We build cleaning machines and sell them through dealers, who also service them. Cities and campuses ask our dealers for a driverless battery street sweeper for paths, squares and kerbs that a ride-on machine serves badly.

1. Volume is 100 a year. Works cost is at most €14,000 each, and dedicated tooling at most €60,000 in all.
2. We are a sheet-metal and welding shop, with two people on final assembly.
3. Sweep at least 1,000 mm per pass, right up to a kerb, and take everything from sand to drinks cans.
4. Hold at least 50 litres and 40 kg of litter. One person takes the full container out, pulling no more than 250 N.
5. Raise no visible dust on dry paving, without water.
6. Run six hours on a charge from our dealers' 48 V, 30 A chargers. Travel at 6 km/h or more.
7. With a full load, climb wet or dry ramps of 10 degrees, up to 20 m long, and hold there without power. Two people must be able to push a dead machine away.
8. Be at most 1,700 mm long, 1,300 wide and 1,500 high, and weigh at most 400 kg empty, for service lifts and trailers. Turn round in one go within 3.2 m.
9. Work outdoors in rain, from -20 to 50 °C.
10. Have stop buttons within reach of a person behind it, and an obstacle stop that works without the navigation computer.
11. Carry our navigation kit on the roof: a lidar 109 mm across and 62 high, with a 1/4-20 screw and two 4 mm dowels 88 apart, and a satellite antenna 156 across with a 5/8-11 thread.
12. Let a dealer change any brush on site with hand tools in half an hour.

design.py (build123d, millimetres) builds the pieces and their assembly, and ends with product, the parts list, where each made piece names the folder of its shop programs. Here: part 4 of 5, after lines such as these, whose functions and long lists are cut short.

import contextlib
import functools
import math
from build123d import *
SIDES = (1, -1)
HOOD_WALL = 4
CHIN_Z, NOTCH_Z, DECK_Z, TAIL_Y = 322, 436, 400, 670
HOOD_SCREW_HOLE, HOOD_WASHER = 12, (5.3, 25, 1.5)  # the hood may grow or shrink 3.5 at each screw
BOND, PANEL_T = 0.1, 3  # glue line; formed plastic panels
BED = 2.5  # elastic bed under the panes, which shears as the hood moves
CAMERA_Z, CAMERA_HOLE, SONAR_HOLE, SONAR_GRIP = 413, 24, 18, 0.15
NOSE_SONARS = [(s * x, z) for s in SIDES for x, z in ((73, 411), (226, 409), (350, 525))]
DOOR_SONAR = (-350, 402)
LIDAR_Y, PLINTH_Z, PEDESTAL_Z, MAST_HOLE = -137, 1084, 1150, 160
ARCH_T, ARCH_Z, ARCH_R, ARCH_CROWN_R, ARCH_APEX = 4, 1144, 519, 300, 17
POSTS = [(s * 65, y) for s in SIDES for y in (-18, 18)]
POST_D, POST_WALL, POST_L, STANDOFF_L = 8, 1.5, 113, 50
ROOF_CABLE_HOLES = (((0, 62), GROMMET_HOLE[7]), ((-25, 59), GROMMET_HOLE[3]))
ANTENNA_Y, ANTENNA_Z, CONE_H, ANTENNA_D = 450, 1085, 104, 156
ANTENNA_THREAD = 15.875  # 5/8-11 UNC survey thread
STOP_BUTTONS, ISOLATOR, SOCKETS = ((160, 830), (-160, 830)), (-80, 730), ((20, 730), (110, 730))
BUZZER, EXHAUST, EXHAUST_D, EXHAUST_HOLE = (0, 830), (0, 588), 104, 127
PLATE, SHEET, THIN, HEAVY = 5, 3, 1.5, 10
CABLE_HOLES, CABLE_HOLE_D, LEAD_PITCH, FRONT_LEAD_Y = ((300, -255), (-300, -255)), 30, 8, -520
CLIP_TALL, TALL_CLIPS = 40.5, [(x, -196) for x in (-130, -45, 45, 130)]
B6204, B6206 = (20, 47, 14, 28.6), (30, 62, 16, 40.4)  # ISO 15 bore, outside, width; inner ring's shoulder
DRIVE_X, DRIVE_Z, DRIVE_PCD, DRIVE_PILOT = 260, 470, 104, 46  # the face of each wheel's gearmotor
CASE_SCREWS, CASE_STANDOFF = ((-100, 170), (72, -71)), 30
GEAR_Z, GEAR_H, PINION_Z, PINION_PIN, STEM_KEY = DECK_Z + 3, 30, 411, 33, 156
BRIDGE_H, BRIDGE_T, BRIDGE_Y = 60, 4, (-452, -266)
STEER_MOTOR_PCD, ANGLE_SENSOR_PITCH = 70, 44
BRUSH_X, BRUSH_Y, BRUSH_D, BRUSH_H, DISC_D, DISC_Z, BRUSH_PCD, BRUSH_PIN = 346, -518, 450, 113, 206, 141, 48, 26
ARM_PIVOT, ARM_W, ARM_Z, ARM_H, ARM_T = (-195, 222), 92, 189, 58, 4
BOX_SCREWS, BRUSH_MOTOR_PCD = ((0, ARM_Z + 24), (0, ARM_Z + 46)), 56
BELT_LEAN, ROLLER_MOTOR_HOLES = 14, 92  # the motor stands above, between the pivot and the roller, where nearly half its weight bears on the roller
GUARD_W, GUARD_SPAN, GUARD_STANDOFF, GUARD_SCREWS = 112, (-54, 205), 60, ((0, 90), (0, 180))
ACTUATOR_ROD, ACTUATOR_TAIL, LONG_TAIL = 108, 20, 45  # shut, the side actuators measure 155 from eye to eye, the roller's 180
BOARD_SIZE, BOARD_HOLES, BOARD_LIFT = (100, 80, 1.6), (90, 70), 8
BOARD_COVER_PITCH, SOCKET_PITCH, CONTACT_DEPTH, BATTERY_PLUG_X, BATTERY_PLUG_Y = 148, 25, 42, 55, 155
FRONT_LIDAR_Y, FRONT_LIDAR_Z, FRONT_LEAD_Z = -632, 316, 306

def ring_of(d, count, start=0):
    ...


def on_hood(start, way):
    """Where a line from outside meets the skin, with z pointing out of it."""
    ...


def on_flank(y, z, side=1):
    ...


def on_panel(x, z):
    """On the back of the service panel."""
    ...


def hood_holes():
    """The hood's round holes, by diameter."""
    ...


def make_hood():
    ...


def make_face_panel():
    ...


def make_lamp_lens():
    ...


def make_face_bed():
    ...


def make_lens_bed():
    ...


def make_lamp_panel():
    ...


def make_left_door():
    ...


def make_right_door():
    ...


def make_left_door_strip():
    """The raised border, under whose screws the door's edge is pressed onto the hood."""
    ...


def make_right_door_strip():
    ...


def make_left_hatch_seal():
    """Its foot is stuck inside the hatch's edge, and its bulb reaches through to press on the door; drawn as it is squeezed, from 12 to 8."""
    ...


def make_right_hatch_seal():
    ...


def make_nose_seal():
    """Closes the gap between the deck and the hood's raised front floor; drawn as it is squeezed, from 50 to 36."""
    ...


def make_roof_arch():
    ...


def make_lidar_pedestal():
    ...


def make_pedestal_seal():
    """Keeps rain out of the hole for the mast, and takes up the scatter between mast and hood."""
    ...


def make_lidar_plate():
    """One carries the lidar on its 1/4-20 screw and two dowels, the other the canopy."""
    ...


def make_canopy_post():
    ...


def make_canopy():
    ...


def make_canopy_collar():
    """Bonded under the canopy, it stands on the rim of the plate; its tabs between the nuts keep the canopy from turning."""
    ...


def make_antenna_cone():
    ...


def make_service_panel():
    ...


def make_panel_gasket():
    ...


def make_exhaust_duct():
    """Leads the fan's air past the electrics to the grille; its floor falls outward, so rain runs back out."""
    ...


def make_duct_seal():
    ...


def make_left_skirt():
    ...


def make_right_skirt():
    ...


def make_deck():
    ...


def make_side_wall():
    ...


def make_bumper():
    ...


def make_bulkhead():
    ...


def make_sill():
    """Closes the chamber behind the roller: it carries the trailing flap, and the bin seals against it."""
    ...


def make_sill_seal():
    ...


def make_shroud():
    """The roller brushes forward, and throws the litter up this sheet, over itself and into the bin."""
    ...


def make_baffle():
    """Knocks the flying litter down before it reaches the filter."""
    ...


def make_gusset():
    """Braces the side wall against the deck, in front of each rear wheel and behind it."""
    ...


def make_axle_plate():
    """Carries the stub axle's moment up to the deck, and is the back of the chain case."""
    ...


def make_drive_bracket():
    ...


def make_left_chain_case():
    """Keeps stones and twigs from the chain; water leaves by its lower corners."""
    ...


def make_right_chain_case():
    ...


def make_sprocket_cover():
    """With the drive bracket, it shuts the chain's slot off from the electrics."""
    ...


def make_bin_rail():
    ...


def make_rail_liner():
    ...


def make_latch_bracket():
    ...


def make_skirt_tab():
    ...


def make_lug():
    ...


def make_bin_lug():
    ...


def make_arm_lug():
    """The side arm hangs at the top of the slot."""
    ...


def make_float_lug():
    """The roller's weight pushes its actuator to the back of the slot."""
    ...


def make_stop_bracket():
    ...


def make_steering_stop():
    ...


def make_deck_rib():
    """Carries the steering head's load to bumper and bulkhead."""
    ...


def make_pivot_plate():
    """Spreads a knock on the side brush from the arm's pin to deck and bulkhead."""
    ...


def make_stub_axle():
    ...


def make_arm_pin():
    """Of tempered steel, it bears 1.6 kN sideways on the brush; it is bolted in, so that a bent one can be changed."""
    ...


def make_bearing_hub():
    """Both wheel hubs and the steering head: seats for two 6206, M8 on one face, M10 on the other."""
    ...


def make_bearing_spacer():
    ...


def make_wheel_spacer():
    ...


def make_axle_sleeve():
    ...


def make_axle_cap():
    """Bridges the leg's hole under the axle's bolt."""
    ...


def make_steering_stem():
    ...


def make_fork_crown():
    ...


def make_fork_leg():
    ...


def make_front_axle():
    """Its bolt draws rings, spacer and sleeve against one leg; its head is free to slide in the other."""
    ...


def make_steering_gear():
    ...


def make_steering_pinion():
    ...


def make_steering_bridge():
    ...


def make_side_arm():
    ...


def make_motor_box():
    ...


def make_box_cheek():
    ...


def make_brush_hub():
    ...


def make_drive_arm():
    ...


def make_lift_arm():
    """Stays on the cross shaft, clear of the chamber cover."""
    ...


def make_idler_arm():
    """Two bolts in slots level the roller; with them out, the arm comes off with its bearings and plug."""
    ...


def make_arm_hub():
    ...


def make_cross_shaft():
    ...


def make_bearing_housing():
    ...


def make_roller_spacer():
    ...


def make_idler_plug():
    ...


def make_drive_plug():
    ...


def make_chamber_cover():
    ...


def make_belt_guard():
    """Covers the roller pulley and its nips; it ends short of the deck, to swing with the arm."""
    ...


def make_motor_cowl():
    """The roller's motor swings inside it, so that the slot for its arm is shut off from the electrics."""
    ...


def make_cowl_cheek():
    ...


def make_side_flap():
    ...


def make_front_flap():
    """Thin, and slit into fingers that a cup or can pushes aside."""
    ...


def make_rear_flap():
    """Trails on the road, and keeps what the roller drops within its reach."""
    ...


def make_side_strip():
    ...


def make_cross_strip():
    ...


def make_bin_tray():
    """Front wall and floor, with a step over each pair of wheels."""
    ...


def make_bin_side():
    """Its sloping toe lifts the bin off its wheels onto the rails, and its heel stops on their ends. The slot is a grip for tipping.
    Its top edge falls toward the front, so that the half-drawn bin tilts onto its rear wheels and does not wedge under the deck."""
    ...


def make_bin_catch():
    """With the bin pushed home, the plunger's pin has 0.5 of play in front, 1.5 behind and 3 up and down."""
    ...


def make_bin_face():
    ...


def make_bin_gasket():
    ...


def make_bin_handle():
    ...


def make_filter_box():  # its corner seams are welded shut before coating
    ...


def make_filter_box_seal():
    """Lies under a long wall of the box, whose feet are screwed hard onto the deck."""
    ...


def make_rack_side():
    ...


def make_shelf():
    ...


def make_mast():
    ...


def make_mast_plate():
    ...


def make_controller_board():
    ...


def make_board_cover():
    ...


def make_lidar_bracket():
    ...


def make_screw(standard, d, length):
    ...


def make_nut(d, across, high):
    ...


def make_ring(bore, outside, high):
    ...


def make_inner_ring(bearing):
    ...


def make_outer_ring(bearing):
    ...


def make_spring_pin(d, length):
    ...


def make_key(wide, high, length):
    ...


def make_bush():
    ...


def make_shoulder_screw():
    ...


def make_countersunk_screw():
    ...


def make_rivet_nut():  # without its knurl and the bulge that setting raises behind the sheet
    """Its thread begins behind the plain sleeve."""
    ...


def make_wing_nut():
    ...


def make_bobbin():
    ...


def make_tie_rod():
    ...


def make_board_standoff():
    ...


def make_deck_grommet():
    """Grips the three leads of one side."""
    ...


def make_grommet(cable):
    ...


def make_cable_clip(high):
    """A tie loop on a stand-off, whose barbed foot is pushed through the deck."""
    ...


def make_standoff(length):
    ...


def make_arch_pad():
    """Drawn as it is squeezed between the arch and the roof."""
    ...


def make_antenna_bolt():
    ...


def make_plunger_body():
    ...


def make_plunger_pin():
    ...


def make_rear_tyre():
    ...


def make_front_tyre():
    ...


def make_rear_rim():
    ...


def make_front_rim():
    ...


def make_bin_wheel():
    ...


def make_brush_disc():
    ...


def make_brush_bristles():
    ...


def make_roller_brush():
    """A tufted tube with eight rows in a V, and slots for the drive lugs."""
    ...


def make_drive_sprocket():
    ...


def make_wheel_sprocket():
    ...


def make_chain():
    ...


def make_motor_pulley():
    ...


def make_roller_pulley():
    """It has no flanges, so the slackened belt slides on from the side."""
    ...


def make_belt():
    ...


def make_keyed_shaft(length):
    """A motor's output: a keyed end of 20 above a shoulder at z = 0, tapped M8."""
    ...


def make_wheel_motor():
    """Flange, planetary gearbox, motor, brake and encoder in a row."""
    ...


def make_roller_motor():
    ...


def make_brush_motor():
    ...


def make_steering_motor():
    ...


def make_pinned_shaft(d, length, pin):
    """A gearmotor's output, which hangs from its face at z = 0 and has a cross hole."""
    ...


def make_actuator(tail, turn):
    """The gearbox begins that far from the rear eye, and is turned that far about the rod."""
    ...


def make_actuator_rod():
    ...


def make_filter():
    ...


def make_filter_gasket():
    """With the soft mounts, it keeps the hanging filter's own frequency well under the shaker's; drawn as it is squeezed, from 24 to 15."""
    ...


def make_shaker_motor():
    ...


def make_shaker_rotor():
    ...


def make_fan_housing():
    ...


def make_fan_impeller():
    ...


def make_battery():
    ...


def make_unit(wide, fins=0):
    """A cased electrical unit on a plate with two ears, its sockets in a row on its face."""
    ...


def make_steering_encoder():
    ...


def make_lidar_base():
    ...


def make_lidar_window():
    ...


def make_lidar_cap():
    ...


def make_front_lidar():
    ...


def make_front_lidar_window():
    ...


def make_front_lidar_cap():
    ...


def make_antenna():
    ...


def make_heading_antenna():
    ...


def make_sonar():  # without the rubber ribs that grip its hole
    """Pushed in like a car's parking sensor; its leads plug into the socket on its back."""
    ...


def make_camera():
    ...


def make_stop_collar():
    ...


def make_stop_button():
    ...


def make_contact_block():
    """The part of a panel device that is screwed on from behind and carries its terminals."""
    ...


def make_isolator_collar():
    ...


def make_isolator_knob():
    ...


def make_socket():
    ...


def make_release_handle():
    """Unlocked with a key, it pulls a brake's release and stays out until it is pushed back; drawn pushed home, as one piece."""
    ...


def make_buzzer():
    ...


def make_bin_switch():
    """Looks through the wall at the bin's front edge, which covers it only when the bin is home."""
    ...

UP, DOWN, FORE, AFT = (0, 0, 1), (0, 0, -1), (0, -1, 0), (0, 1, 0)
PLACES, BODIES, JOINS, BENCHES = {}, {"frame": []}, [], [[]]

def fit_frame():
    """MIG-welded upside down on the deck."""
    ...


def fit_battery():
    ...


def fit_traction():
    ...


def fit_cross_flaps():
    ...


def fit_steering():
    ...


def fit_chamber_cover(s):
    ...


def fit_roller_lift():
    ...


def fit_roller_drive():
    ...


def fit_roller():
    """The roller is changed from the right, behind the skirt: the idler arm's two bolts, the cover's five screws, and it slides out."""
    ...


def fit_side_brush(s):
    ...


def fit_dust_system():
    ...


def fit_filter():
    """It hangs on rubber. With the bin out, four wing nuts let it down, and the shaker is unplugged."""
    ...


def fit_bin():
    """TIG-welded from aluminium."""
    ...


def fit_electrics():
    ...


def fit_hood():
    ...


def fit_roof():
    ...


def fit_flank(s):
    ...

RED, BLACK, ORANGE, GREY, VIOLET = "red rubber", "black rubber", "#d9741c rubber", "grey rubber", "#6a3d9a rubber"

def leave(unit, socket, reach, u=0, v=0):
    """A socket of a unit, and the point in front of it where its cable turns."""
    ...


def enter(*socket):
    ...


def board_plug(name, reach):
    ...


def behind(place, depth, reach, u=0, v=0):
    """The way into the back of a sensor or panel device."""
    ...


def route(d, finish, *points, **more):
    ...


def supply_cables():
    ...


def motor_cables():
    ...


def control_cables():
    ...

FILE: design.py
def sensor_cables():
    _, holes = None, hood_holes()
    (lidar_x, lidar_y), (aerial_x, aerial_y) = ((x, LIDAR_Y + y) for (x, y), d in ROOF_CABLE_HOLES)
    plate = PEDESTAL_Z + ARCH_T + PLATE
    lamp = on_hood((-40, -900, 500), AFT)
    cables = [
        route(7, BLACK, *leave("computer", 1, 60, -5, -4), (lidar_x, lidar_y, 1000), (_, _, plate)),
        route(3, BLACK, *leave("computer", 0, 60, 5, 5), (aerial_x, aerial_y, 990), (_, _, plate + POST_L + 30), (-42, -150, plate + POST_L + 10), (_, LIDAR_Y - 38, _), (-22, _, _)),
        route(5, BLACK, *leave("computer", 1, 40, 5, 4), (_, 200, _), (0, ANTENNA_Y, 980), (_, _, ANTENNA_Z + CONE_H + 20)),
        route(6, GREY, *leave("computer", 2, 30), (_, 220, _), *behind(on_panel(*SOCKETS[1]), CONTACT_DEPTH, 70)),
        route(4, BLACK, *leave("computer", 2, 45, 6, 5), (_, 200, _), (0, 560, 850), *behind(on_panel(*BUZZER), 30 - SHEET, 25)),
        route(5, BLACK, *leave("computer", 3, 30, 5), (_, -212, _), (_, _, 560), (-130, _, _), *enter("junction", 0, 75, 5, -4)),
        route(4, GREY, *leave("safety", 0, 60, 0, 6), (_, _, 460), (_, -300, _), *enter("junction", 0, 50, 5, 5)),  # the front lidar's 12 V and its two stop outputs
        route(5, BLACK, *leave("junction", 0, 35, -5), (-120, FRONT_LEAD_Y, 450), (0, _, _), (_, _, FRONT_LEAD_Z), (_, FRONT_LIDAR_Y + 25, _)),
        route(4, BLACK, *leave("computer", 3, 30, -5), (_, -212, _), (_, _, 568), (-130, _, _), *enter("junction", 1, 65, 5)),
        route(4, BLACK, *leave("junction", 1, 55, -5), (-120, -520, 470), (0, -600, 450), (_, -655, _), *behind(holes[CAMERA_HOLE][0], 28, 30)),
        route(4, BLACK, *board_plug("lamp", 22), (_, -205, _), (_, _, 520), *enter("junction", 2, 50, 5)),
        route(4, BLACK, *leave("junction", 2, 65, -5), (-130, -520, 490), *behind(lamp, HOOD_WALL + BED + BOND + PANEL_T + 2, 40)),
    ]
    corners, inner, tail = {}, {}, holes[SONAR_HOLE][len(NOSE_SONARS):]
    for k, s in enumerate(SIDES):  # the ultrasonic bus is looped from sensor to sensor
        inner[s], outer, corners[s] = holes[SONAR_HOLE][3 * k:3 * k + 3]
        x, y = CABLE_HOLES[k]
        cables += [route(3, GREY, *behind(inner[s], 16, 16, s * 3)[::-1], *behind(outer, 16, 16, -s * 3)),
                   route(3, GREY, *behind(outer, 16, 22, s * 3)[::-1], (_, _, 452), (s * 270, -570, 470), *behind(corners[s], 16, 22, -s * 3)),
                   route(3, GREY, *behind(corners[s], 16, 22, s * 3)[::-1], (x, y, 465), (_, _, 374), (s * 380, DOOR_SONAR[0], _), *behind(on_flank(*DOOR_SONAR, s), 16 - PANEL_T, 14))]
    return [*cables,
            route(3, GREY, *behind(inner[1], 16, 16, -3)[::-1], (0, -680, 380), *behind(inner[-1], 16, 16, 3)),
            route(3, GREY, *board_plug("sonar", 22), (_, -205, _), (_, _, 510), *enter("junction", 3, 35, 5, -4)),
            route(3, GREY, *leave("junction", 3, 75, -5), *behind(corners[-1], 16, 45, 0, 4)),
            route(3, GREY, *leave("junction", 3, 25, 5, 5), (-390, -230, _), (_, 600, _), *behind(tail[0], 16, 30, -3)),
            *(route(3, GREY, *behind(a, 16, 16, 3)[::-1], *behind(b, 16, 16, -3)) for a, b in zip(tail, tail[1:]))]


def cables():
    return [*supply_cables(), *motor_cables(), *control_cables(), *sensor_cables()]


# ---------------------------------------------------------------- what is bought

WHEEL_DRIVE = "brushless gear motor 48 V 400 W 3000 rpm with planetary gearbox 12:1, encoder and 5 N m spring brake with hand release for a pull cable and its monitoring contact"
STEERING_DRIVE = "servo motor 48 V 200 W with encoder and planetary gearbox 20:1"
BRUSH_DRIVE = "planetary gear motor 48 V 90 W, 25:1, 120 rpm, suppressed"
ROLLER_DRIVE = "brushless motor 48 V 500 W 1500 rpm with Hall encoder"
ACTUATOR = "electric linear actuator 12 V, 750 N, 12 mm/s, stroke 50, with potentiometer and end switches"
ROLLER_ACTUATOR = ACTUATOR + ", long rear eye turned 90 degrees"
FILTER = "pleated polyester panel filter 380 x 220 x 80 with flange and soft open-cell polyurethane sponge gasket, 4 kPa"
HATCH_SEAL = "self-adhesive EPDM sponge P-seal 19 x 12, cut to length"
GLAZING = "polyurethane glazing adhesive, elastic, 2.5 thick"
FAN = "centrifugal suction fan with brushless motor 48 V 250 W 3000 rpm"
SHAKER = "vibration motor 12 V 30 W 3000 rpm, 120 N, suppressed, with plug"
REAR_WHEEL = "wheel with solid tyre 360 x 94, four holes on 100"
FRONT_WHEEL = "wheel with solid tyre 250 x 76 for 6204 bearings"
SIDE_BRUSH = "side disc brush 450"
ROOF_LIDAR = "16-line lidar 12 V 9 W, Ethernet, IP67"
FRONT_LIDAR = "single-line lidar 12 V 3 W with two stop-zone outputs, IP65"
STOP_BUTTON = "emergency stop button 22 mm, 40 mm head, twist release"
ISOLATOR_HEAD = "battery isolator switch head with detent"
INDEX_PLUNGER = "index plunger M16x1.5, pin 8, travel 12, with rest position"


def made(folder, material, finish, **more):
    return {"folder": folder, "material": material, "finish": finish, **more}


def bought(name, material, finish, grams, **more):
    return {"bought": name, "material": material, "finish": finish, "grams": grams, **more}


def tapped(d, pitch, start, end, places=((0, 0),)):
    return [{"male": False, "d": d, "pitch": pitch, "from": [x, y, start], "to": [x, y, end]} for x, y in places]


def stud(d, pitch, start, end):
    return [{**tapped(d, pitch, start, end)[0], "male": True}]


if __name__ == "__main__":
    hood = make_hood()
    face_panel = make_face_panel()
    lamp_lens = make_lamp_lens()
    left_door = make_left_door()
    right_door = make_right_door()
    left_door_strip = make_left_door_strip()
    right_door_strip = make_right_door_strip()
    lidar_pedestal = make_lidar_pedestal()
    pedestal_seal = make_pedestal_seal()
    roof_arch = make_roof_arch()
    canopy = make_canopy()
    canopy_collar = make_canopy_collar()
    antenna_cone = make_antenna_cone()
    lidar_plate = make_lidar_plate()
    canopy_plate = make_lidar_plate()
    canopy_post = make_canopy_post()
    service_panel = make_service_panel()
    panel_gasket = make_panel_gasket()
    exhaust_duct = make_exhaust_duct()
    duct_seal = make_duct_seal()
    left_skirt = make_left_skirt()
    right_skirt = make_right_skirt()
    deck = make_deck()
    side_wall = make_side_wall()
    bumper = make_bumper()
    bulkhead = make_bulkhead()
    sill = make_sill()
    sill_seal = make_sill_seal()
    shroud = make_shroud()
    baffle = make_baffle()
    gusset = make_gusset()
    axle_plate = make_axle_plate()
    drive_bracket = make_drive_bracket()
    left_chain_case = make_left_chain_case()
    right_chain_case = make_right_chain_case()
    sprocket_cover = make_sprocket_cover()
    pivot_plate = make_pivot_plate()
    deck_rib = make_deck_rib()
    bin_rail = make_bin_rail()
    rail_liner = make_rail_liner()
    latch_bracket = make_latch_bracket()
    skirt_tab = make_skirt_tab()
    lug = make_lug()
    arm_lug = make_arm_lug()
    float_lug = make_float_lug()
    stop_bracket = make_stop_bracket()
    steering_stop = make_steering_stop()
    stub_axle = make_stub_axle()
    arm_pin = make_arm_pin()
    bearing_hub = make_bearing_hub()
    bearing_spacer = make_bearing_spacer()
    wheel_spacer = make_wheel_spacer()
    axle_sleeve = make_axle_sleeve()
    axle_cap = make_axle_cap()
    steering_stem = make_steering_stem()
    fork_crown = make_fork_crown()
    fork_leg = make_fork_leg()
    front_axle = make_front_axle()
    steering_gear = make_steering_gear()
    steering_pinion = make_steering_pinion()
    steering_bridge = make_steering_bridge()
    side_arm = make_side_arm()
    motor_box = make_motor_box()
    box_cheek = make_box_cheek()
    brush_hub = make_brush_hub()
    drive_arm = make_drive_arm()
    lift_arm = make_lift_arm()
    idler_arm = make_idler_arm()
    arm_hub = make_arm_hub()
    cross_shaft = make_cross_shaft()
    bearing_housing = make_bearing_housing()
    roller_spacer = make_roller_spacer()
    drive_plug = make_drive_plug()
    idler_plug = make_idler_plug()
    chamber_cover = make_chamber_cover()
    belt_guard = make_belt_guard()
    motor_cowl = make_motor_cowl()
    cowl_cheek = make_cowl_cheek()
    side_flap = make_side_flap()
    front_flap = make_front_flap()
    rear_flap = make_rear_flap()
    side_strip = make_side_strip()
    cross_strip = make_cross_strip()
    bin_tray = make_bin_tray()
    bin_side = make_bin_side()
    bin_lug = make_bin_lug()
    bin_catch = make_bin_catch()
    bin_face = make_bin_face()
    bin_handle = make_bin_handle()
    bin_gasket = make_bin_gasket()
    filter_box = make_filter_box()
    filter_box_seal = make_filter_box_seal()
    rack_side = make_rack_side()
    shelf = make_shelf()
    mast = make_mast()
    mast_plate = make_mast_plate()
    controller_board = make_controller_board()
    board_cover = make_board_cover()
    lidar_bracket = make_lidar_bracket()
    cap_screw_m3x6 = make_screw("ISO4762", 3, 6)
    cap_screw_m4x10 = make_screw("ISO4762", 4, 10)
    cap_screw_m5x12 = make_screw("ISO4762", 5, 12)
    button_screw_m5x10 = make_screw("ISO7380", 5, 10)
    cap_screw_m8x20 = make_screw("ISO4762", 8, 20)
    cap_screw_m8x25 = make_screw("ISO4762", 8, 25)
    button_screw_m5x8 = make_screw("ISO7380", 5, 8)
    button_screw_m5x12 = make_screw("ISO7380", 5, 12)
    button_screw_m5x16 = make_screw("ISO7380", 5, 16)
    button_screw_m5x20 = make_screw("ISO7380", 5, 20)
    button_screw_m5x25 = make_screw("ISO7380", 5, 25)
    button_screw_m6x25 = make_screw("ISO7380", 6, 25)
    skirt_screw = make_screw("ISO7380", 5, 8)
    box_screw = make_screw("ISO7380", 5, 12)
    countersunk_screw = make_countersunk_screw()
    bolt_m8x20 = make_screw("ISO4017", 8, 20)
    bolt_m10x25 = make_screw("ISO4017", 10, 25)
    bolt_m12x25 = make_screw("ISO4017", 12, 25)
    stop_screw = make_screw("ISO4017", 8, 80)
    lock_nut_m4 = make_nut(4, 7, 5)
    lock_nut_m5 = make_nut(5, 8, 6.2)
    lock_nut_m8 = make_nut(8, 13, 9.2)
    plunger_nut = make_nut(16, 24, 8)
    wing_nut = make_wing_nut()
    tie_rod = make_tie_rod()
    bearing_6204_inner_ring = make_inner_ring(B6204)
    bearing_6204_outer_ring = make_outer_ring(B6204)
    bearing_6206_inner_ring = make_inner_ring(B6206)
    bearing_6206_outer_ring = make_outer_ring(B6206)
    large_washer_m8 = make_ring(8.4, 24, 2)
    large_washer_m12 = make_ring(13, 37, 3)
    hood_washer = make_ring(*HOOD_WASHER)
    lidar_screw = make_screw("ISO7380", 6.35, 12)
    shoulder_screw = make_shoulder_screw()
    rivet_nut_m5 = make_rivet_nut()
    spring_pin_5x28 = make_spring_pin(5, 28)
    spring_pin_6x36 = make_spring_pin(6, 36)
    drive_lug_pin = make_spring_pin(8, 70)
    stem_key = make_key(8, 7, 20)
    pulley_key = make_key(6, 6, 20)
    pivot_bush = make_bush()
    board_standoff = make_board_standoff()
    canopy_standoff = make_nut(5, 10, STANDOFF_L)
    deck_grommet = make_deck_grommet()
    grommet_3 = make_grommet(3)
    grommet_5 = make_grommet(5)
    grommet_7 = make_grommet(7)
    tall_cable_clip = make_cable_clip(CLIP_TALL)
    guard_standoff = make_standoff(GUARD_STANDOFF)
    case_standoff = make_standoff(CASE_STANDOFF)
    arch_pad = make_arch_pad()
    face_bed = make_face_bed()
    lens_bed = make_lens_bed()
    left_hatch_seal = make_left_hatch_seal()
    right_hatch_seal = make_right_hatch_seal()
    nose_seal = make_nose_seal()
    antenna_bolt = make_antenna_bolt()
    plunger_body = make_plunger_body()
    plunger_pin = make_plunger_pin()
    rear_tyre = make_rear_tyre()
    rear_rim = make_rear_rim()
    front_tyre = make_front_tyre()
    front_rim = make_front_rim()
    bin_wheel = make_bin_wheel()
    brush_disc = make_brush_disc()
    brush_bristles = make_brush_bristles()
    roller_brush = make_roller_brush()
    wheel_motor = make_wheel_motor()
    wheel_motor_shaft = make_keyed_shaft(60)
    drive_sprocket = make_drive_sprocket()
    wheel_sprocket = make_wheel_sprocket()
    chain = make_chain()
    roller_motor = make_roller_motor()
    roller_motor_shaft = make_keyed_shaft(84)
    motor_pulley = make_motor_pulley()
    roller_pulley = make_roller_pulley()
    roller_belt = make_belt()
    steering_motor = make_steering_motor()
    steering_motor_shaft = make_pinned_shaft(14, 45, DECK_Z + BRIDGE_H - PINION_Z - PINION_PIN)
    brush_motor = make_brush_motor()
    brush_motor_shaft = make_pinned_shaft(16, 48, ARM_Z + ARM_T - DISC_Z - BRUSH_PIN)
    actuator = make_actuator(ACTUATOR_TAIL, 0)
    actuator_rod = make_actuator_rod()
    roller_actuator = make_actuator(LONG_TAIL, 90)
    roller_actuator_rod = make_actuator_rod()
    filter = make_filter()
    filter_gasket = make_filter_gasket()
    filter_mount = make_bobbin()
    shaker_motor = make_shaker_motor()
    shaker_rotor = make_shaker_rotor()
    fan_housing = make_fan_housing()
    fan_impeller = make_fan_impeller()
    battery = make_battery()
    traction_driver = make_unit(96, 10)
    motor_driver = make_unit(84, 8)
    brush_driver = make_unit(76, 8)
    lift_driver = make_unit(70, 6)
    converter = make_unit(74, 12)
    main_contactor = make_unit(60)
    fuse_box = make_unit(88)
    main_fuse = make_unit(44)
    safety_relay = make_unit(50)
    junction_box = make_unit(40)
    bin_switch = make_bin_switch()
    switch_nut = make_nut(18, 24, 4)
    computer = make_unit(150, 14)
    steering_encoder = make_steering_encoder()
    encoder_magnet = make_ring(0, 12, 3)
    roof_lidar = make_lidar_base()
    roof_lidar_window = make_lidar_window()
    roof_lidar_cap = make_lidar_cap()
    front_lidar = make_front_lidar()
    front_lidar_window = make_front_lidar_window()
    front_lidar_cap = make_front_lidar_cap()
    satellite_antenna = make_antenna()
    heading_antenna = make_heading_antenna()
    ultrasonic_sensor = make_sonar()
    camera = make_camera()
    lamp_panel = make_lamp_panel()
    emergency_stop_collar = make_stop_collar()
    emergency_stop_button = make_stop_button()
    emergency_stop_contacts = make_contact_block()
    isolator_collar = make_isolator_collar()
    isolator_knob = make_isolator_knob()
    isolator_contacts = make_contact_block()
    charging_socket = make_socket()
    data_socket = make_socket()
    release_handle = make_release_handle()
    warning_buzzer = make_buzzer()
    panel_nut = make_nut(22, 27, 5)

    fit_frame()
    fit_traction()
    fit_cross_flaps()
    fit_steering()
    fit_chamber_cover(1)
    fit_roller_lift()
    fit_roller_drive()
    fit_roller()
    fit_side_brush(1)
    fit_side_brush(-1)
    fit_dust_system()
    fit_battery()
    fit_electrics()
    fit_hood()
    fit_roof()
    fit_flank(1)
    fit_flank(-1)
    fit_filter()
    fit_bin()

    assembly = Compound(children=[
        *[place * hood for place in PLACES["Hood"]],  # Hood
        *[place * face_panel for place in PLACES["Face panel"]],  # Face panel
        *[place * lamp_lens for place in PLACES["Lamp lens"]],  # Lamp lens
        *[place * left_door for place in PLACES["Left door"]],  # Left door
        *[place * right_door for place in PLACES["Right door"]],  # Right door
        *[place * left_door_strip for place in PLACES["Left door strip"]],  # Left door strip
        *[place * right_door_strip for place in PLACES["Right door strip"]],  # Right door strip
        *[place * lidar_pedestal for place in PLACES["Lidar pedestal"]],  # Lidar pedestal
        *[place * pedestal_seal for place in PLACES["Pedestal seal"]],  # Pedestal seal
        *[place * roof_arch for place in PLACES["Roof arch"]],  # Roof arch
        *[place * canopy for place in PLACES["Canopy"]],  # Canopy
        *[place * canopy_collar for place in PLACES["Canopy collar"]],  # Canopy collar
        *[place * antenna_cone for place in PLACES["Antenna cone"]],  # Antenna cone
        *[place * lidar_plate for place in PLACES["Lidar plate"]],  # Lidar plate
        *[place * canopy_plate for place in PLACES["Canopy plate"]],  # Canopy plate
        *[place * canopy_post for place in PLACES["Canopy post"]],  # Canopy post
        *[place * service_panel for place in PLACES["Service panel"]],  # Service panel
        *[place * panel_gasket for place in PLACES["Panel gasket"]],  # Panel gasket
        *[place * exhaust_duct for place in PLACES["Exhaust duct"]],  # Exhaust duct
        *[place * duct_seal for place in PLACES["Duct seal"]],  # Duct seal
        *[place * left_skirt for place in PLACES["Left skirt"]],  # Left skirt
        *[place * right_skirt for place in PLACES["Right skirt"]],  # Right skirt
        *[place * deck for place in PLACES["Deck"]],  # Deck
        *[place * side_wall for place in PLACES["Side wall"]],  # Side wall
        *[place * bumper for place in PLACES["Bumper"]],  # Bumper
        *[place * bulkhead for place in PLACES["Bulkhead"]],  # Bulkhead
        *[place * sill for place in PLACES["Sill"]],  # Sill
        *[place * sill_seal for place in PLACES["Sill seal"]],  # Sill seal
        *[place * shroud for place in PLACES["Shroud"]],  # Shroud
        *[place * baffle for place in PLACES["Baffle"]],  # Baffle
        *[place * gusset for place in PLACES["Gusset"]],  # Gusset
        *[place * axle_plate for place in PLACES["Axle plate"]],  # Axle plate
        *[place * drive_bracket for place in PLACES["Drive bracket"]],  # Drive bracket
        *[place * left_chain_case for place in PLACES["Left chain case"]],  # Left chain case
        *[place * right_chain_case for place in PLACES["Right chain case"]],  # Right chain case
        *[place * sprocket_cover for place in PLACES["Sprocket cover"]],  # Sprocket cover
        *[place * pivot_plate for place in PLACES["Pivot plate"]],  # Pivot plate
        *[place * deck_rib for place in PLACES["Deck rib"]],  # Deck rib
        *[place * bin_rail for place in PLACES["Bin rail"]],  # Bin rail
        *[place * rail_liner for place in PLACES["Rail liner"]],  # Rail liner
        *[place * latch_bracket for place in PLACES["Latch bracket"]],  # Latch bracket
        *[place * skirt_tab for place in PLACES["Skirt tab"]],  # Skirt tab
        *[place * lug for place in PLACES["Lug"]],  # Lug
        *[place * arm_lug for place in PLACES["Arm lug"]],  # Arm lug
        *[place * float_lug for place in PLACES["Float lug"]],  # Float lug
        *[place * stop_bracket for place in PLACES["Stop bracket"]],  # Stop bracket
        *[place * steering_stop for place in PLACES["Steering stop"]],  # Steering stop
        *[place * stub_axle for place in PLACES["Stub axle"]],  # Stub axle
        *[place * arm_pin for place in PLACES["Arm pin"]],  # Arm pin
        *[place * bearing_hub for place in PLACES["Bearing hub"]],  # Bearing hub
        *[place * bearing_spacer for place in PLACES["Bearing spacer"]],  # Bearing spacer
        *[place * wheel_spacer for place in PLACES["Wheel spacer"]],  # Wheel spacer
        *[place * axle_sleeve for place in PLACES["Axle sleeve"]],  # Axle sleeve
        *[place * axle_cap for place in PLACES["Axle cap"]],  # Axle cap
        *[place * steering_stem for place in PLACES["Steering stem"]],  # Steering stem
        *[place * fork_crown for place in PLACES["Fork crown"]],  # Fork crown
        *[place * fork_leg for place in PLACES["Fork leg"]],  # Fork leg
        *[place * front_axle for place in PLACES["Front axle"]],  # Front axle
        *[place * steering_gear for place in PLACES["Steering gear"]],  # Steering gear
        *[place * steering_pinion for place in PLACES["Steering pinion"]],  # Steering pinion
        *[place * steering_bridge for place in PLACES["Steering bridge"]],  # Steering bridge
        *[place * side_arm for place in PLACES["Side arm"]],  # Side arm
        *[place * motor_box for place in PLACES["Motor box"]],  # Motor box
        *[place * box_cheek for place in PLACES["Box cheek"]],  # Box cheek
        *[place * brush_hub for place in PLACES["Brush hub"]],  # Brush hub
        *[place * drive_arm for place in PLACES["Drive arm"]],  # Drive arm
        *[place * lift_arm for place in PLACES["Lift arm"]],  # Lift arm
        *[place * idler_arm for place in PLACES["Idler arm"]],  # Idler arm
        *[place * arm_hub for place in PLACES["Arm hub"]],  # Arm hub
        *[place * cross_shaft for place in PLACES["Cross shaft"]],  # Cross shaft
        *[place * bearing_housing for place in PLACES["Bearing housing"]],  # Bearing housing
        *[place * roller_spacer for place in PLACES["Roller spacer"]],  # Roller spacer
        *[place * drive_plug for place in PLACES["Drive plug"]],  # Drive plug
        *[place * idler_plug for place in PLACES["Idler plug"]],  # Idler plug
        *[place * chamber_cover for place in PLACES["Chamber cover"]],  # Chamber cover
        *[place * belt_guard for place in PLACES["Belt guard"]],  # Belt guard
        *[place * motor_cowl for place in PLACES["Motor cowl"]],  # Motor cowl
        *[place * cowl_cheek for place in PLACES["Cowl cheek"]],  # Cowl cheek
        *[place * side_flap for place in PLACES["Side flap"]],  # Side flap
        *[place * front_flap for place in PLACES["Front flap"]],  # Front flap
        *[place * rear_flap for place in PLACES["Rear flap"]],  # Rear flap
        *[place * side_strip for place in PLACES["Side strip"]],  # Side strip
        *[place * cross_strip for place in PLACES["Cross strip"]],  # Cross strip
        *[place * bin_tray for place in PLACES["Bin tray"]],  # Bin tray
        *[place * bin_side for place in PLACES["Bin side"]],  # Bin side
        *[place * bin_lug for place in PLACES["Bin lug"]],  # Bin lug
        *[place * bin_catch for place in PLACES["Bin catch"]],  # Bin catch
        *[place * bin_face for place in PLACES["Bin face"]],  # Bin face
        *[place * bin_handle for place in PLACES["Bin handle"]],  # Bin handle
        *[place * bin_gasket for place in PLACES["Bin gasket"]],  # Bin gasket
        *[place * filter_box for place in PLACES["Filter box"]],  # Filter box
        *[place * filter_box_seal for place in PLACES["Filter box seal"]],  # Filter box seal
        *[place * rack_side for place in PLACES["Rack side"]],  # Rack side
        *[place * shelf for place in PLACES["Shelf"]],  # Shelf
        *[place * mast for place in PLACES["Mast"]],  # Mast
        *[place * mast_plate for place in PLACES["Mast plate"]],  # Mast plate
        *[place * controller_board for place in PLACES["Controller board"]],  # Controller board
        *[place * board_cover for place in PLACES["Board cover"]],  # Board cover
        *[place * lidar_bracket for place in PLACES["Lidar bracket"]],  # Lidar bracket
        *[place * cap_screw_m3x6 for place in PLACES["Cap screw M3x6, thread lock"]],  # Cap screw M3x6, thread lock
        *[place * cap_screw_m4x10 for place in PLACES["Cap screw M4x10, thread lock"]],  # Cap screw M4x10, thread lock
        *[place * cap_screw_m5x12 for place in PLACES["Cap screw M5x12, thread lock"]],  # Cap screw M5x12, thread lock
        *[place * button_screw_m5x10 for place in PLACES["Button screw M5x10, thread lock"]],  # Button screw M5x10, thread lock
        *[place * cap_screw_m8x20 for place in PLACES["Cap screw M8x20, thread lock"]],  # Cap screw M8x20, thread lock
        *[place * cap_screw_m8x25 for place in PLACES["Cap screw M8x25"]],  # Cap screw M8x25
        *[place * button_screw_m5x8 for place in PLACES["Button screw M5x8, thread lock"]],  # Button screw M5x8, thread lock
        *[place * button_screw_m5x12 for place in PLACES["Button screw M5x12, nylon patch"]],  # Button screw M5x12, nylon patch
        *[place * button_screw_m5x16 for place in PLACES["Button screw M5x16, nylon patch"]],  # Button screw M5x16, nylon patch
        *[place * button_screw_m5x20 for place in PLACES["Button screw M5x20, nylon patch"]],  # Button screw M5x20, nylon patch
        *[place * button_screw_m5x25 for place in PLACES["Button screw M5x25, nylon patch"]],  # Button screw M5x25, nylon patch
        *[place * button_screw_m6x25 for place in PLACES["Button screw M6x25, thread lock"]],  # Button screw M6x25, thread lock
        *[place * skirt_screw for place in PLACES["Skirt screw, thread lock"]],  # Skirt screw, thread lock
        *[place * box_screw for place in PLACES["Box screw, thread lock"]],  # Box screw, thread lock
        *[place * countersunk_screw for place in PLACES["Countersunk screw M4x10, nylon patch"]],  # Countersunk screw M4x10, nylon patch
        *[place * bolt_m8x20 for place in PLACES["Bolt M8x20, nylon patch"]],  # Bolt M8x20, nylon patch
        *[place * bolt_m10x25 for place in PLACES["Bolt M10x25, thread lock"]],  # Bolt M10x25, thread lock
        *[place * bolt_m12x25 for place in PLACES["Bolt M12x25, thread lock"]],  # Bolt M12x25, thread lock
        *[place * stop_screw for place in PLACES["Stop screw"]],  # Stop screw
        *[place * lock_nut_m4 for place in PLACES["Lock nut M4"]],  # Lock nut M4
        *[place * lock_nut_m5 for place in PLACES["Lock nut M5"]],  # Lock nut M5
        *[place * lock_nut_m8 for place in PLACES["Lock nut M8"]],  # Lock nut M8
        *[place * plunger_nut for place in PLACES["Plunger nut"]],  # Plunger nut
        *[place * wing_nut for place in PLACES["Wing lock nut"]],  # Wing lock nut
        *[place * tie_rod for place in PLACES["Tie rod"]],  # Tie rod
        *[place * bearing_6204_inner_ring for place in PLACES["Bearing 6204 inner ring"]],  # Bearing 6204 inner ring
        *[place * bearing_6204_outer_ring for place in PLACES["Bearing 6204 outer ring"]],  # Bearing 6204 outer ring
        *[place * bearing_6206_inner_ring for place in PLACES["Bearing 6206 inner ring"]],  # Bearing 6206 inner ring
        *[place * bearing_6206_outer_ring for place in PLACES["Bearing 6206 outer ring"]],  # Bearing 6206 outer ring
        *[place * large_washer_m8 for place in PLACES["Large washer M8"]],  # Large washer M8
        *[place * large_washer_m12 for place in PLACES["Large washer M12"]],  # Large washer M12
        *[place * hood_washer for place in PLACES["Hood washer"]],  # Hood washer
        *[place * lidar_screw for place in PLACES["Lidar screw"]],  # Lidar screw
        *[place * shoulder_screw for place in PLACES["Shoulder screw"]],  # Shoulder screw
        *[place * rivet_nut_m5 for place in PLACES["Rivet nut M5"]],  # Rivet nut M5
        *[place * spring_pin_5x28 for place in PLACES["Spring pin 5x28"]],  # Spring pin 5x28
        *[place * spring_pin_6x36 for place in PLACES["Spring pin 6x36"]],  # Spring pin 6x36
        *[place * drive_lug_pin for place in PLACES["Drive lug pin"]],  # Drive lug pin
        *[place * stem_key for place in PLACES["Stem key"]],  # Stem key
        *[place * pulley_key for place in PLACES["Pulley key"]],  # Pulley key
        *[place * pivot_bush for place in PLACES["Pivot bush"]],  # Pivot bush
        *[place * board_standoff for place in PLACES["Board standoff"]],  # Board standoff
        *[place * canopy_standoff for place in PLACES["Canopy standoff"]],  # Canopy standoff
        *[place * deck_grommet for place in PLACES["Deck grommet"]],  # Deck grommet
        *[place * grommet_3 for place in PLACES["Grommet 3"]],  # Grommet 3
        *[place * grommet_5 for place in PLACES["Grommet 5"]],  # Grommet 5
        *[place * grommet_7 for place in PLACES["Grommet 7"]],  # Grommet 7
        *[place * tall_cable_clip for place in PLACES["Tall cable clip"]],  # Tall cable clip
        *[place * guard_standoff for place in PLACES["Guard standoff"]],  # Guard standoff
        *[place * case_standoff for place in PLACES["Case standoff"]],  # Case standoff
        *[place * arch_pad for place in PLACES["Arch pad"]],  # Arch pad
        *[place * face_bed for place in PLACES["Face bed"]],  # Face bed
        *[place * lens_bed for place in PLACES["Lens bed"]],  # Lens bed
        *[place * left_hatch_seal for place in PLACES["Left hatch seal"]],  # Left hatch seal
        *[place * right_hatch_seal for place in PLACES["Right hatch seal"]],  # Right hatch seal
        *[place * nose_seal for place in PLACES["Nose seal"]],  # Nose seal
        *[place * antenna_bolt for place in PLACES["Antenna bolt"]],  # Antenna bolt
        *[place * plunger_body for place in PLACES["Plunger body"]],  # Plunger body
        *[place * plunger_pin for place in PLACES["Plunger pin"]],  # Plunger pin
        *[place * rear_tyre for place in PLACES["Rear tyre"]],  # Rear tyre
        *[place * rear_rim for place in PLACES["Rear rim"]],  # Rear rim
        *[place * front_tyre for place in PLACES["Front tyre"]],  # Front tyre
        *[place * front_rim for place in PLACES["Front rim"]],  # Front rim
        *[place * bin_wheel for place in PLACES["Bin wheel"]],  # Bin wheel
        *[place * brush_disc for place in PLACES["Brush disc"]],  # Brush disc
        *[place * brush_bristles for place in PLACES["Brush bristles"]],  # Brush bristles
        *[place * roller_brush for place in PLACES["Roller brush"]],  # Roller brush
        *[place * wheel_motor for place in PLACES["Wheel motor"]],  # Wheel motor
        *[place * wheel_motor_shaft for place in PLACES["Wheel motor shaft"]],  # Wheel motor shaft
        *[place * drive_sprocket for place in PLACES["Drive sprocket"]],  # Drive sprocket
        *[place * wheel_sprocket for place in PLACES["Wheel sprocket"]],  # Wheel sprocket
        *[place * chain for place in PLACES["Chain"]],  # Chain
        *[place * roller_motor for place in PLACES["Roller motor"]],  # Roller motor
        *[place * roller_motor_shaft for place in PLACES["Roller motor shaft"]],  # Roller motor shaft
        *[place * motor_pulley for place in PLACES["Motor pulley"]],  # Motor pulley
        *[place * roller_pulley for place in PLACES["Roller pulley"]],  # Roller pulley
        *[place * roller_belt for place in PLACES["Roller belt"]],  # Roller belt
        *[place * steering_motor for place in PLACES["Steering motor"]],  # Steering motor
        *[place * steering_motor_shaft for place in PLACES["Steering motor shaft"]],  # Steering motor shaft
        *[place * brush_motor for place in PLACES["Brush motor"]],  # Brush motor
        *[place * brush_motor_shaft for place in PLACES["Brush motor shaft"]],  # Brush motor shaft
        *[place * actuator for place in PLACES["Actuator"]],  # Actuator
        *[place * actuator_rod for place in PLACES["Actuator rod"]],  # Actuator rod
        *[place * roller_actuator for place in PLACES["Roller actuator"]],  # Roller actuator
        *[place * roller_actuator_rod for place in PLACES["Roller actuator rod"]],  # Roller actuator rod
        *[place * filter for place in PLACES["Filter"]],  # Filter
        *[place * filter_gasket for place in PLACES["Filter gasket"]],  # Filter gasket
        *[place * filter_mount for place in PLACES["Filter mount"]],  # Filter mount
        *[place * shaker_motor for place in PLACES["Shaker motor"]],  # Shaker motor
        *[place * shaker_rotor for place in PLACES["Shaker rotor"]],  # Shaker rotor
        *[place * fan_housing for place in PLACES["Fan housing"]],  # Fan housing
        *[place * fan_impeller for place in PLACES["Fan impeller"]],  # Fan impeller
        *[place * battery for place in PLACES["Battery"]],  # Battery
        *[place * traction_driver for place in PLACES["Traction driver"]],  # Traction driver
        *[place * motor_driver for place in PLACES["Motor driver"]],  # Motor driver
        *[place * brush_driver for place in PLACES["Brush driver"]],  # Brush driver
        *[place * lift_driver for place in PLACES["Lift driver"]],  # Lift driver
        *[place * converter for place in PLACES["Converter"]],  # Converter
        *[place * main_contactor for place in PLACES["Main contactor"]],  # Main contactor
        *[place * fuse_box for place in PLACES["Fuse box"]],  # Fuse box
        *[place * main_fuse for place in PLACES["Main fuse"]],  # Main fuse
        *[place * safety_relay for place in PLACES["Safety relay"]],  # Safety relay
        *[place * junction_box for place in PLACES["Junction box"]],  # Junction box
        *[place * bin_switch for place in PLACES["Bin switch"]],  # Bin switch
        *[place * switch_nut for place in PLACES["Switch nut"]],  # Switch nut
        *[place * computer for place in PLACES["Computer"]],  # Computer
        *[place * steering_encoder for place in PLACES["Steering encoder"]],  # Steering encoder
        *[place * encoder_magnet for place in PLACES["Encoder magnet"]],  # Encoder magnet
        *[place * roof_lidar for place in PLACES["Roof lidar"]],  # Roof lidar
        *[place * roof_lidar_window for place in PLACES["Roof lidar window"]],  # Roof lidar window
        *[place * roof_lidar_cap for place in PLACES["Roof lidar cap"]],  # Roof lidar cap
        *[place * front_lidar for place in PLACES["Front lidar"]],  # Front lidar
        *[place * front_lidar_window for place in PLACES["Front lidar window"]],  # Front lidar window
        *[place * front_lidar_cap for place in PLACES["Front lidar cap"]],  # Front lidar cap
        *[place * satellite_antenna for place in PLACES["Satellite antenna"]],  # Satellite antenna
        *[place * heading_antenna for place in PLACES["Heading antenna"]],  # Heading antenna
        *[place * ultrasonic_sensor for place in PLACES["Ultrasonic sensor"]],  # Ultrasonic sensor
        *[place * camera for place in PLACES["Camera"]],  # Camera
        *[place * lamp_panel for place in PLACES["Lamp panel"]],  # Lamp panel
        *[place * emergency_stop_collar for place in PLACES["Emergency stop collar"]],  # Emergency stop collar
        *[place * emergency_stop_button for place in PLACES["Emergency stop button"]],  # Emergency stop button
        *[place * emergency_stop_contacts for place in PLACES["Emergency stop contacts"]],  # Emergency stop contacts
        *[place * isolator_collar for place in PLACES["Isolator collar"]],  # Isolator collar
        *[place * isolator_knob for place in PLACES["Isolator knob"]],  # Isolator knob
        *[place * isolator_contacts for place in PLACES["Isolator contacts"]],  # Isolator contacts
        *[place * charging_socket for place in PLACES["Charging socket"]],  # Charging socket
        *[place * data_socket for place in PLACES["Data socket"]],  # Data socket
        *[place * release_handle for place in PLACES["Release handle"]],  # Release handle
        *[place * warning_buzzer for place in PLACES["Warning buzzer"]],  # Warning buzzer
        *[place * panel_nut for place in PLACES["Panel nut"]],  # Panel nut
    ])

    product = {
        "name": "Autonomous street sweeper robot",
        "yearly": 100,
        "pieces": {
            "Hood": made("hood", "PA6", "#f4f4f2 paint"),
            "Face panel": made("face_panel", "PC", "#14161c plastic"),
            "Lamp lens": made("lamp_lens", "acrylic", "#a9aac6 plastic"),
            "Left door": made("left_door", "ASA", "#f4f4f2 paint"),
            "Right door": made("right_door", "ASA", "#f4f4f2 paint"),
            "Left door strip": made("left_door_strip", "ASA", "#2f9e3a plastic"),
            "Right door strip": made("right_door_strip", "ASA", "#2f9e3a plastic"),
            "Lidar pedestal": made("lidar_pedestal", "ASA", "#f4f4f2 paint"),
            "Pedestal seal": made("pedestal_seal", "foam", "white rubber"),
            "Roof arch": made("roof_arch", "ASA", "#f4f4f2 paint"),
            "Canopy": made("canopy", "ASA", "#f4f4f2 paint"),
            "Canopy collar": made("canopy_collar", "ASA", "#f4f4f2 plastic"),
            "Antenna cone": made("antenna_cone", "PA12", "#f4f4f2 paint"),
            "Lidar plate": made("lidar_plate", "aluminium 5052-H32", "aluminium"),
            "Canopy plate": made("lidar_plate", "aluminium 5052-H32", "black anodised aluminium"),
            "Canopy post": made("canopy_post", "stainless steel 304", "stainless steel"),
            "Service panel": made("service_panel", "aluminium 5052-H32", "dark grey paint"),
            "Panel gasket": made("panel_gasket", "foam", "black rubber"),
            "Exhaust duct": made("exhaust_duct", "PA12", "black plastic"),
            "Duct seal": made("duct_seal", "foam", "black rubber"),
            "Left skirt": made("left_skirt", "steel DC01", "#1b1c1e paint"),
            "Right skirt": made("right_skirt", "steel DC01", "#1b1c1e paint"),
            "Deck": made("deck", "mild steel S235", "#1b1c1e paint"),
            "Side wall": made("side_wall", "mild steel S235", "#1b1c1e paint"),
            "Bumper": made("bumper", "mild steel S235", "#1b1c1e paint"),
            "Bulkhead": made("bulkhead", "mild steel S235", "#1b1c1e paint"),
            "Sill": made("sill", "mild steel S235", "#1b1c1e paint"),

            "Sill seal": made("sill_seal", "foam", "black rubber"),
            "Shroud": made("shroud", "mild steel S235", "#1b1c1e paint"),
            "Baffle": made("baffle", "mild steel S235", "#1b1c1e paint"),
            "Gusset": made("gusset", "mild steel S235", "#1b1c1e paint"),
            "Axle plate": made("axle_plate", "mild steel S235", "#1b1c1e paint"),
            "Drive bracket": made("drive_bracket", "mild steel S235", "#1b1c1e paint"),
            "Left chain case": made("left_chain_case", "steel DC01", "#1b1c1e paint"),
            "Right chain case": made("right_chain_case", "steel DC01", "#1b1c1e paint"),
            "Sprocket cover": made("sprocket_cover", "steel DC01", "#1b1c1e paint"),
            "Pivot plate": made("pivot_plate", "mild steel S235", "#1b1c1e paint"),
            "Deck rib": made("deck_rib", "mild steel S235", "#1b1c1e paint"),
            "Bin rail": made("bin_rail", "mild steel S235", "#1b1c1e paint"),
            "Rail liner": made("rail_liner", "acetal (POM)", "black plastic"),
            "Latch bracket": made("latch_bracket", "mild steel S235", "#1b1c1e paint"),
            "Skirt tab": made("skirt_tab", "mild steel S235", "#1b1c1e paint"),
            "Lug": made("lug", "mild steel S235", "#1b1c1e paint"),
            "Arm lug": made("arm_lug", "mild steel S235", "#1b1c1e paint"),
            "Float lug": made("float_lug", "mild steel S235", "#1b1c1e paint"),
            "Stop bracket": made("stop_bracket", "mild steel S235", "#1b1c1e paint", threads=tapped(8, 1.25, -HEAVY / 2, HEAVY / 2)),
            "Steering stop": made("steering_stop", "mild steel S235", "#1b1c1e paint"),
            "Stub axle": made("stub_axle", "structural steel S355", "#1b1c1e paint"),
            "Arm pin": made("arm_pin", "alloy steel 42CrMo4", "zinc steel"),
            "Bearing hub": made("bearing_hub", "aluminium 6061-T6", "#2a2b2d anodised aluminium"),
            "Bearing spacer": made("bearing_spacer", "mild steel S235", "zinc steel"),
            "Wheel spacer": made("wheel_spacer", "mild steel S235", "zinc steel"),
            "Axle sleeve": made("axle_sleeve", "mild steel S235", "zinc steel"),
            "Axle cap": made("axle_cap", "structural steel S355", "zinc steel"),
            "Steering stem": made("steering_stem", "structural steel S355", "#1b1c1e paint"),
            "Fork crown": made("fork_crown", "mild steel S235", "#1b1c1e paint"),
            "Fork leg": made("fork_leg", "mild steel S235", "#1b1c1e paint"),
            "Front axle": made("front_axle", "steel C45", "zinc steel"),
            "Steering gear": made("steering_gear", "steel C45", "blackened steel"),
            "Steering pinion": made("steering_pinion", "steel C45", "blackened steel"),
            "Steering bridge": made("steering_bridge", "mild steel S235", "#1b1c1e paint"),
            "Side arm": made("side_arm", "mild steel S235", "#1b1c1e paint"),
            "Motor box": made("motor_box", "steel DC01", "#1b1c1e paint"),
            "Box cheek": made("box_cheek", "steel DC01", "#1b1c1e paint"),
            "Brush hub": made("brush_hub", "steel C45", "brass"),
            "Drive arm": made("drive_arm", "mild steel S235", "#1b1c1e paint"),
            "Lift arm": made("lift_arm", "mild steel S235", "#1b1c1e paint"),
            "Idler arm": made("idler_arm", "mild steel S235", "#1b1c1e paint"),
            "Arm hub": made("arm_hub", "structural steel S355", "#1b1c1e paint"),
            "Cross shaft": made("cross_shaft", "steel C45", "zinc steel"),
            "Bearing housing": made("bearing_housing", "aluminium 6061-T6", "aluminium"),
            "Roller spacer": made("roller_spacer", "mild steel S235", "zinc steel"),
            "Drive plug": made("drive_plug", "steel C45", "zinc steel"),
            "Idler plug": made("idler_plug", "steel C45", "zinc steel"),
            "Chamber cover": made("chamber_cover", "mild steel S235", "#1b1c1e paint"),
            "Belt guard": made("belt_guard", "steel DC01", "#1b1c1e paint"),
            "Motor cowl": made("motor_cowl", "steel DC01", "#1b1c1e paint"),
            "Cowl cheek": made("cowl_cheek", "steel DC01", "#1b1c1e paint"),
            "Side flap": made("side_flap", "rubber EPDM", "#7a2220 rubber"),
            "Front flap": made("front_flap", "rubber EPDM", "#7a2220 rubber"),
            "Rear flap": made("rear_flap", "rubber EPDM", "#7a2220 rubber"),
            "Side strip": made("side_strip", "mild steel S235", "#1b1c1e paint"),
            "Cross strip": made("cross_strip", "mild steel S235", "#1b1c1e paint"),
            "Bin tray": made("bin_tray", "aluminium 5052-H32", "#1b1c1e paint"),
            "Bin side": made("bin_side", "aluminium 5052-H32", "#1b1c1e paint"),
            "Bin lug": made("bin_lug", "aluminium 5052-H32", "#1b1c1e paint"),
            "Bin catch": made("bin_catch", "aluminium 5052-H32", "#1b1c1e paint"),
            "Bin face": made("bin_face", "aluminium 5052-H32", "#1b1c1e paint"),
            "Bin handle": made("bin_handle", "aluminium 5052-H32", "#1b1c1e paint"),
            "Bin gasket": made("bin_gasket", "foam", "black rubber"),
            "Filter box": made("filter_box", "aluminium 5052-H32", "#1b1c1e paint"),
            "Filter box seal": made("filter_box_seal", "foam", "black rubber"),
            "Rack side": made("rack_side", "mild steel S235", "grey paint"),
            "Shelf": made("shelf", "mild steel S235", "grey paint"),
            "Mast": made("mast", "mild steel S235", "grey paint"),
            "Mast plate": made("mast_plate", "mild steel S235", "grey paint", threads=tapped(4, 0.7, 0, PLATE, POSTS)),
            "Controller board": made("controller_board", "FR4", "green plastic"),
            "Board cover": made("board_cover", "steel DC01", "grey paint"),
            "Lidar bracket": made("lidar_bracket", "mild steel S235", "#1b1c1e paint"),
            "Cap screw M3x6, thread lock": {"bought": "ISO4762 M3x6"},
            "Cap screw M4x10, thread lock": {"bought": "ISO4762 M4x10"},
            "Cap screw M5x12, thread lock": {"bought": "ISO4762 M5x12"},
            "Button screw M5x10, thread lock": {"bought": "ISO7380 M5x10", "finish": "stainless steel"},
            "Cap screw M8x20, thread lock": {"bought": "ISO4762 M8x20"},
            "Cap screw M8x25": {"bought": "ISO4762 M8x25"},
            "Button screw M5x8, thread lock": {"bought": "ISO7380 M5x8", "finish": "stainless steel"},
            "Button screw M5x12, nylon patch": {"bought": "ISO7380 M5x12", "finish": "stainless steel"},
            "Button screw M5x16, nylon patch": {"bought": "ISO7380 M5x16", "finish": "stainless steel"},
            "Button screw M5x20, nylon patch": {"bought": "ISO7380 M5x20", "finish": "stainless steel"},
            "Button screw M5x25, nylon patch": {"bought": "ISO7380 M5x25", "finish": "stainless steel"},
            "Button screw M6x25, thread lock": {"bought": "ISO7380 M6x25", "finish": "stainless steel"},
            "Skirt screw, thread lock": {"bought": "ISO7380 M5x8", "finish": "blackened steel"},
            "Box screw, thread lock": {"bought": "ISO7380 M5x12", "finish": "blackened steel"},
            "Countersunk screw M4x10, nylon patch": {"bought": "ISO10642 M4x10", "finish": "stainless steel"},
            "Bolt M8x20, nylon patch": {"bought": "ISO4017 M8x20", "finish": "zinc steel"},
            "Bolt M10x25, thread lock": {"bought": "ISO4017 M10x25", "finish": "zinc steel"},
            "Bolt M12x25, thread lock": {"bought": "ISO4017 M12x25", "finish": "zinc steel"},
            "Stop screw": {"bought": "ISO4017 M8x80", "finish": "zinc steel"},
            "Lock nut M4": {"bought": "ISO10511 M4"},
            "Lock nut M5": {"bought": "ISO7040 M5"},
            "Lock nut M8": {"bought": "ISO7040 M8"},
            "Plunger nut": {"bought": "ISO4035 M16x1.5"},
            "Wing lock nut": bought("wing nut M5 with nylon insert", "stainless steel", "stainless steel", 5, threads=tapped(5, 0.8, 0, 6.5)),
            "Tie rod": {"bought": "ROD M4x145", "finish": "stainless steel"},
            "Bearing 6204 inner ring": bought("sealed ball bearing 6204-2RS, 20 x 47 x 14", "bearing steel", "steel", 32),
            "Bearing 6204 outer ring": bought("sealed ball bearing 6204-2RS, 20 x 47 x 14", "bearing steel", "steel", 74),
            "Bearing 6206 inner ring": bought("sealed ball bearing 6206-2RS C3, 30 x 62 x 16", "bearing steel", "steel", 60),
            "Bearing 6206 outer ring": bought("sealed ball bearing 6206-2RS C3, 30 x 62 x 16", "bearing steel", "steel", 140),
            "Large washer M8": bought("large washer ISO7093 M8 x 24", "steel", "zinc steel", 6),
            "Large washer M12": bought("large washer ISO7093 M12 x 37", "steel", "zinc steel", 22),
            "Hood washer": bought("penny washer 5.3 x 25 x 1.5", "stainless steel", "stainless steel", 6),
            "Lidar screw": bought("button head screw 1/4-20 x 1/2 with nylon patch", "stainless steel", "stainless steel", 4, threads=stud(6.35, 1.27, 0, -12)),
            "Shoulder screw": bought("socket shoulder screw, shoulder 6 by 30, thread M5", "steel", "zinc steel", 10, threads=stud(5, 0.8, -30, -39.5)),
            "Rivet nut M5": bought("flush knurled rivet nut M5", "stainless steel", "stainless steel", 2, threads=tapped(5, 0.8, -5, -12)),
            "Spring pin 5x28": bought("slotted spring pin ISO8752 5 x 28", "spring steel", "blackened steel", 3),
            "Spring pin 6x36": bought("slotted spring pin ISO8752 6 x 36", "spring steel", "blackened steel", 5),
            "Drive lug pin": bought("slotted spring pin ISO8752 8 x 70", "spring steel", "blackened steel", 17),
            "Stem key": bought("parallel key DIN 6885 A 8 x 7 x 20", "steel", "steel", 8),
            "Pulley key": bought("parallel key DIN 6885 A 6 x 6 x 20", "steel", "steel", 5),
            "Pivot bush": bought("flanged plain bush 20 x 23 x 7, flange 30, bronze with graphite", "phosphor bronze", "bronze", 10),
            "Board standoff": bought("hexagon standoff M3 x 8, male and female", "brass", "brass", 2, threads=stud(3, 0.5, 0, -5) + tapped(3, 0.5, BOARD_LIFT, BOARD_LIFT - 6)),
            "Canopy standoff": bought("hexagon standoff M5 x 50", "stainless steel", "stainless steel", 26, threads=tapped(5, 0.8, 0, STANDOFF_L)),
            "Deck grommet": bought("slit rubber grommet for three cables, for a 30 hole in 5 plate", "rubber EPDM", "black rubber", 8),
            "Grommet 3": bought("slit push-in rubber grommet for a 3 mm cable", "rubber EPDM", "black rubber", 1),
            "Grommet 5": bought("slit push-in rubber grommet for a 5 mm cable", "rubber EPDM", "black rubber", 1),
            "Grommet 7": bought("slit push-in rubber grommet for a 7 mm cable", "rubber EPDM", "black rubber", 1),
            "Tall cable clip": bought("push-mount stand-off cable tie for a 6 hole", "PA6", "black plastic", 2),
            "Guard standoff": bought("hexagon standoff M5 x 60, male and female, with thread lock", "steel", "zinc steel", 39, threads=stud(5, 0.8, 0, -7) + tapped(5, 0.8, GUARD_STANDOFF, GUARD_STANDOFF - 10)),
            "Case standoff": bought("hexagon standoff M5 x 30, male and female, with thread lock", "steel", "zinc steel", 20, threads=stud(5, 0.8, 0, -7) + tapped(5, 0.8, CASE_STANDOFF, CASE_STANDOFF - 10)),
            "Arch pad": bought("rubber spacer 5.2 x 14 x 9", "rubber EPDM", "white rubber", 1),
            "Face bed": bought(GLAZING, "polyurethane rubber", "black rubber", 80),
            "Lens bed": bought(GLAZING + ", white", "polyurethane rubber", "white rubber", 150),
            "Left hatch seal": bought(HATCH_SEAL + " for the left hatch", "foam", "black rubber", 120),
            "Right hatch seal": bought(HATCH_SEAL + " for the right hatch", "foam", "black rubber", 120),
            "Nose seal": bought("self-adhesive EPDM sponge strip 28 x 50, cut to length", "foam", "black rubber", 130),
            "Antenna bolt": bought("hollow antenna mounting bolt 5/8-11 x 125", "aluminium", "aluminium", 60, threads=stud(ANTENNA_THREAD, 2.309, -95, -125)),
            "Plunger body": bought(INDEX_PLUNGER, "steel", "zinc steel", 34, threads=stud(16, 1.5, -1, -20)),
            "Plunger pin": bought(INDEX_PLUNGER, "steel", "black plastic", 16),
            "Rear tyre": bought(REAR_WHEEL, "rubber", "black rubber", 5400),
            "Rear rim": bought(REAR_WHEEL, "steel", "#1b1c1e paint", 4200),
            "Front tyre": bought(FRONT_WHEEL, "rubber", "black rubber", 2500),
            "Front rim": bought(FRONT_WHEEL, "steel", "#1b1c1e paint", 2000),
            "Bin wheel": bought("polyamide wheel 60 x 17, hub 19, plain bore 6", "PA6", "grey plastic", 42),
            "Brush disc": bought(SIDE_BRUSH, "PP", "#5b5a57 plastic", 450),
            "Brush bristles": bought(SIDE_BRUSH, "PP bristles", "#141416 plastic", 750),
            "Roller brush": bought("roller brush 280 x 510, eight V rows on a 50 bore core", "PP bristles", "#c9c56a plastic", 3200),
            "Wheel motor": bought(WHEEL_DRIVE, "aluminium and steel", "aluminium", 6200, threads=tapped(8, 1.25, 0, -12, ring_of(DRIVE_PCD, 4))),
            "Wheel motor shaft": bought(WHEEL_DRIVE, "steel", "steel", 290, threads=tapped(8, 1.25, 27.5, 6)),
            "Drive sprocket": bought("hub sprocket for 08B-1 chain, 15 teeth, keyed bore 20", "steel C45", "steel", 341),
            "Wheel sprocket": bought("plate sprocket 08B-1, 38 teeth, bore 72, four holes on 100", "steel C45", "blackened steel", 740),
            "Chain": bought("roller chain 08B-1, simplex, 80 pitches", "steel", "blackened steel", 711),
            "Roller motor": bought(ROLLER_DRIVE, "aluminium and steel", "#1b1c1e paint", 4600, threads=tapped(8, 1.25, 0, -14, ring_of(ROLLER_MOTOR_HOLES * math.sqrt(2), 4, 45))),
            "Roller motor shaft": bought(ROLLER_DRIVE, "steel", "steel", 380, threads=tapped(8, 1.25, 27.5, 6)),
            "Motor pulley": bought("timing pulley HTD 5M, 24 teeth, 15 mm belt, bore 20, keyway", "steel", "steel", 130),
            "Roller pulley": bought("timing pulley HTD 5M, 60 teeth, 15 mm belt, bore 20, keyway, no flanges", "aluminium", "aluminium", 360),
            "Roller belt": bought("timing belt HTD 5M, 15 wide, endless, 950 long", "rubber CR", "black rubber", 49, flexible=True),
            "Steering motor": bought(STEERING_DRIVE, "aluminium and steel", "#1b1c1e paint", 2700, threads=tapped(5, 0.8, 0, 11, ring_of(STEER_MOTOR_PCD, 4, 45))),
            "Steering motor shaft": bought(STEERING_DRIVE, "steel", "steel", 90),
            "Brush motor": bought(BRUSH_DRIVE, "aluminium and steel", "#1b1c1e paint", 2400, threads=tapped(5, 0.8, 0, 11, ring_of(BRUSH_MOTOR_PCD, 4, 45))),
            "Brush motor shaft": bought(BRUSH_DRIVE, "steel", "steel", 120),
            "Actuator": bought(ACTUATOR, "aluminium and zinc", "dark grey paint", 673),
            "Actuator rod": bought(ACTUATOR, "stainless steel", "chrome", 217),
            "Roller actuator": bought(ROLLER_ACTUATOR, "aluminium and zinc", "dark grey paint", 700),
            "Roller actuator rod": bought(ROLLER_ACTUATOR, "stainless steel", "chrome", 217),
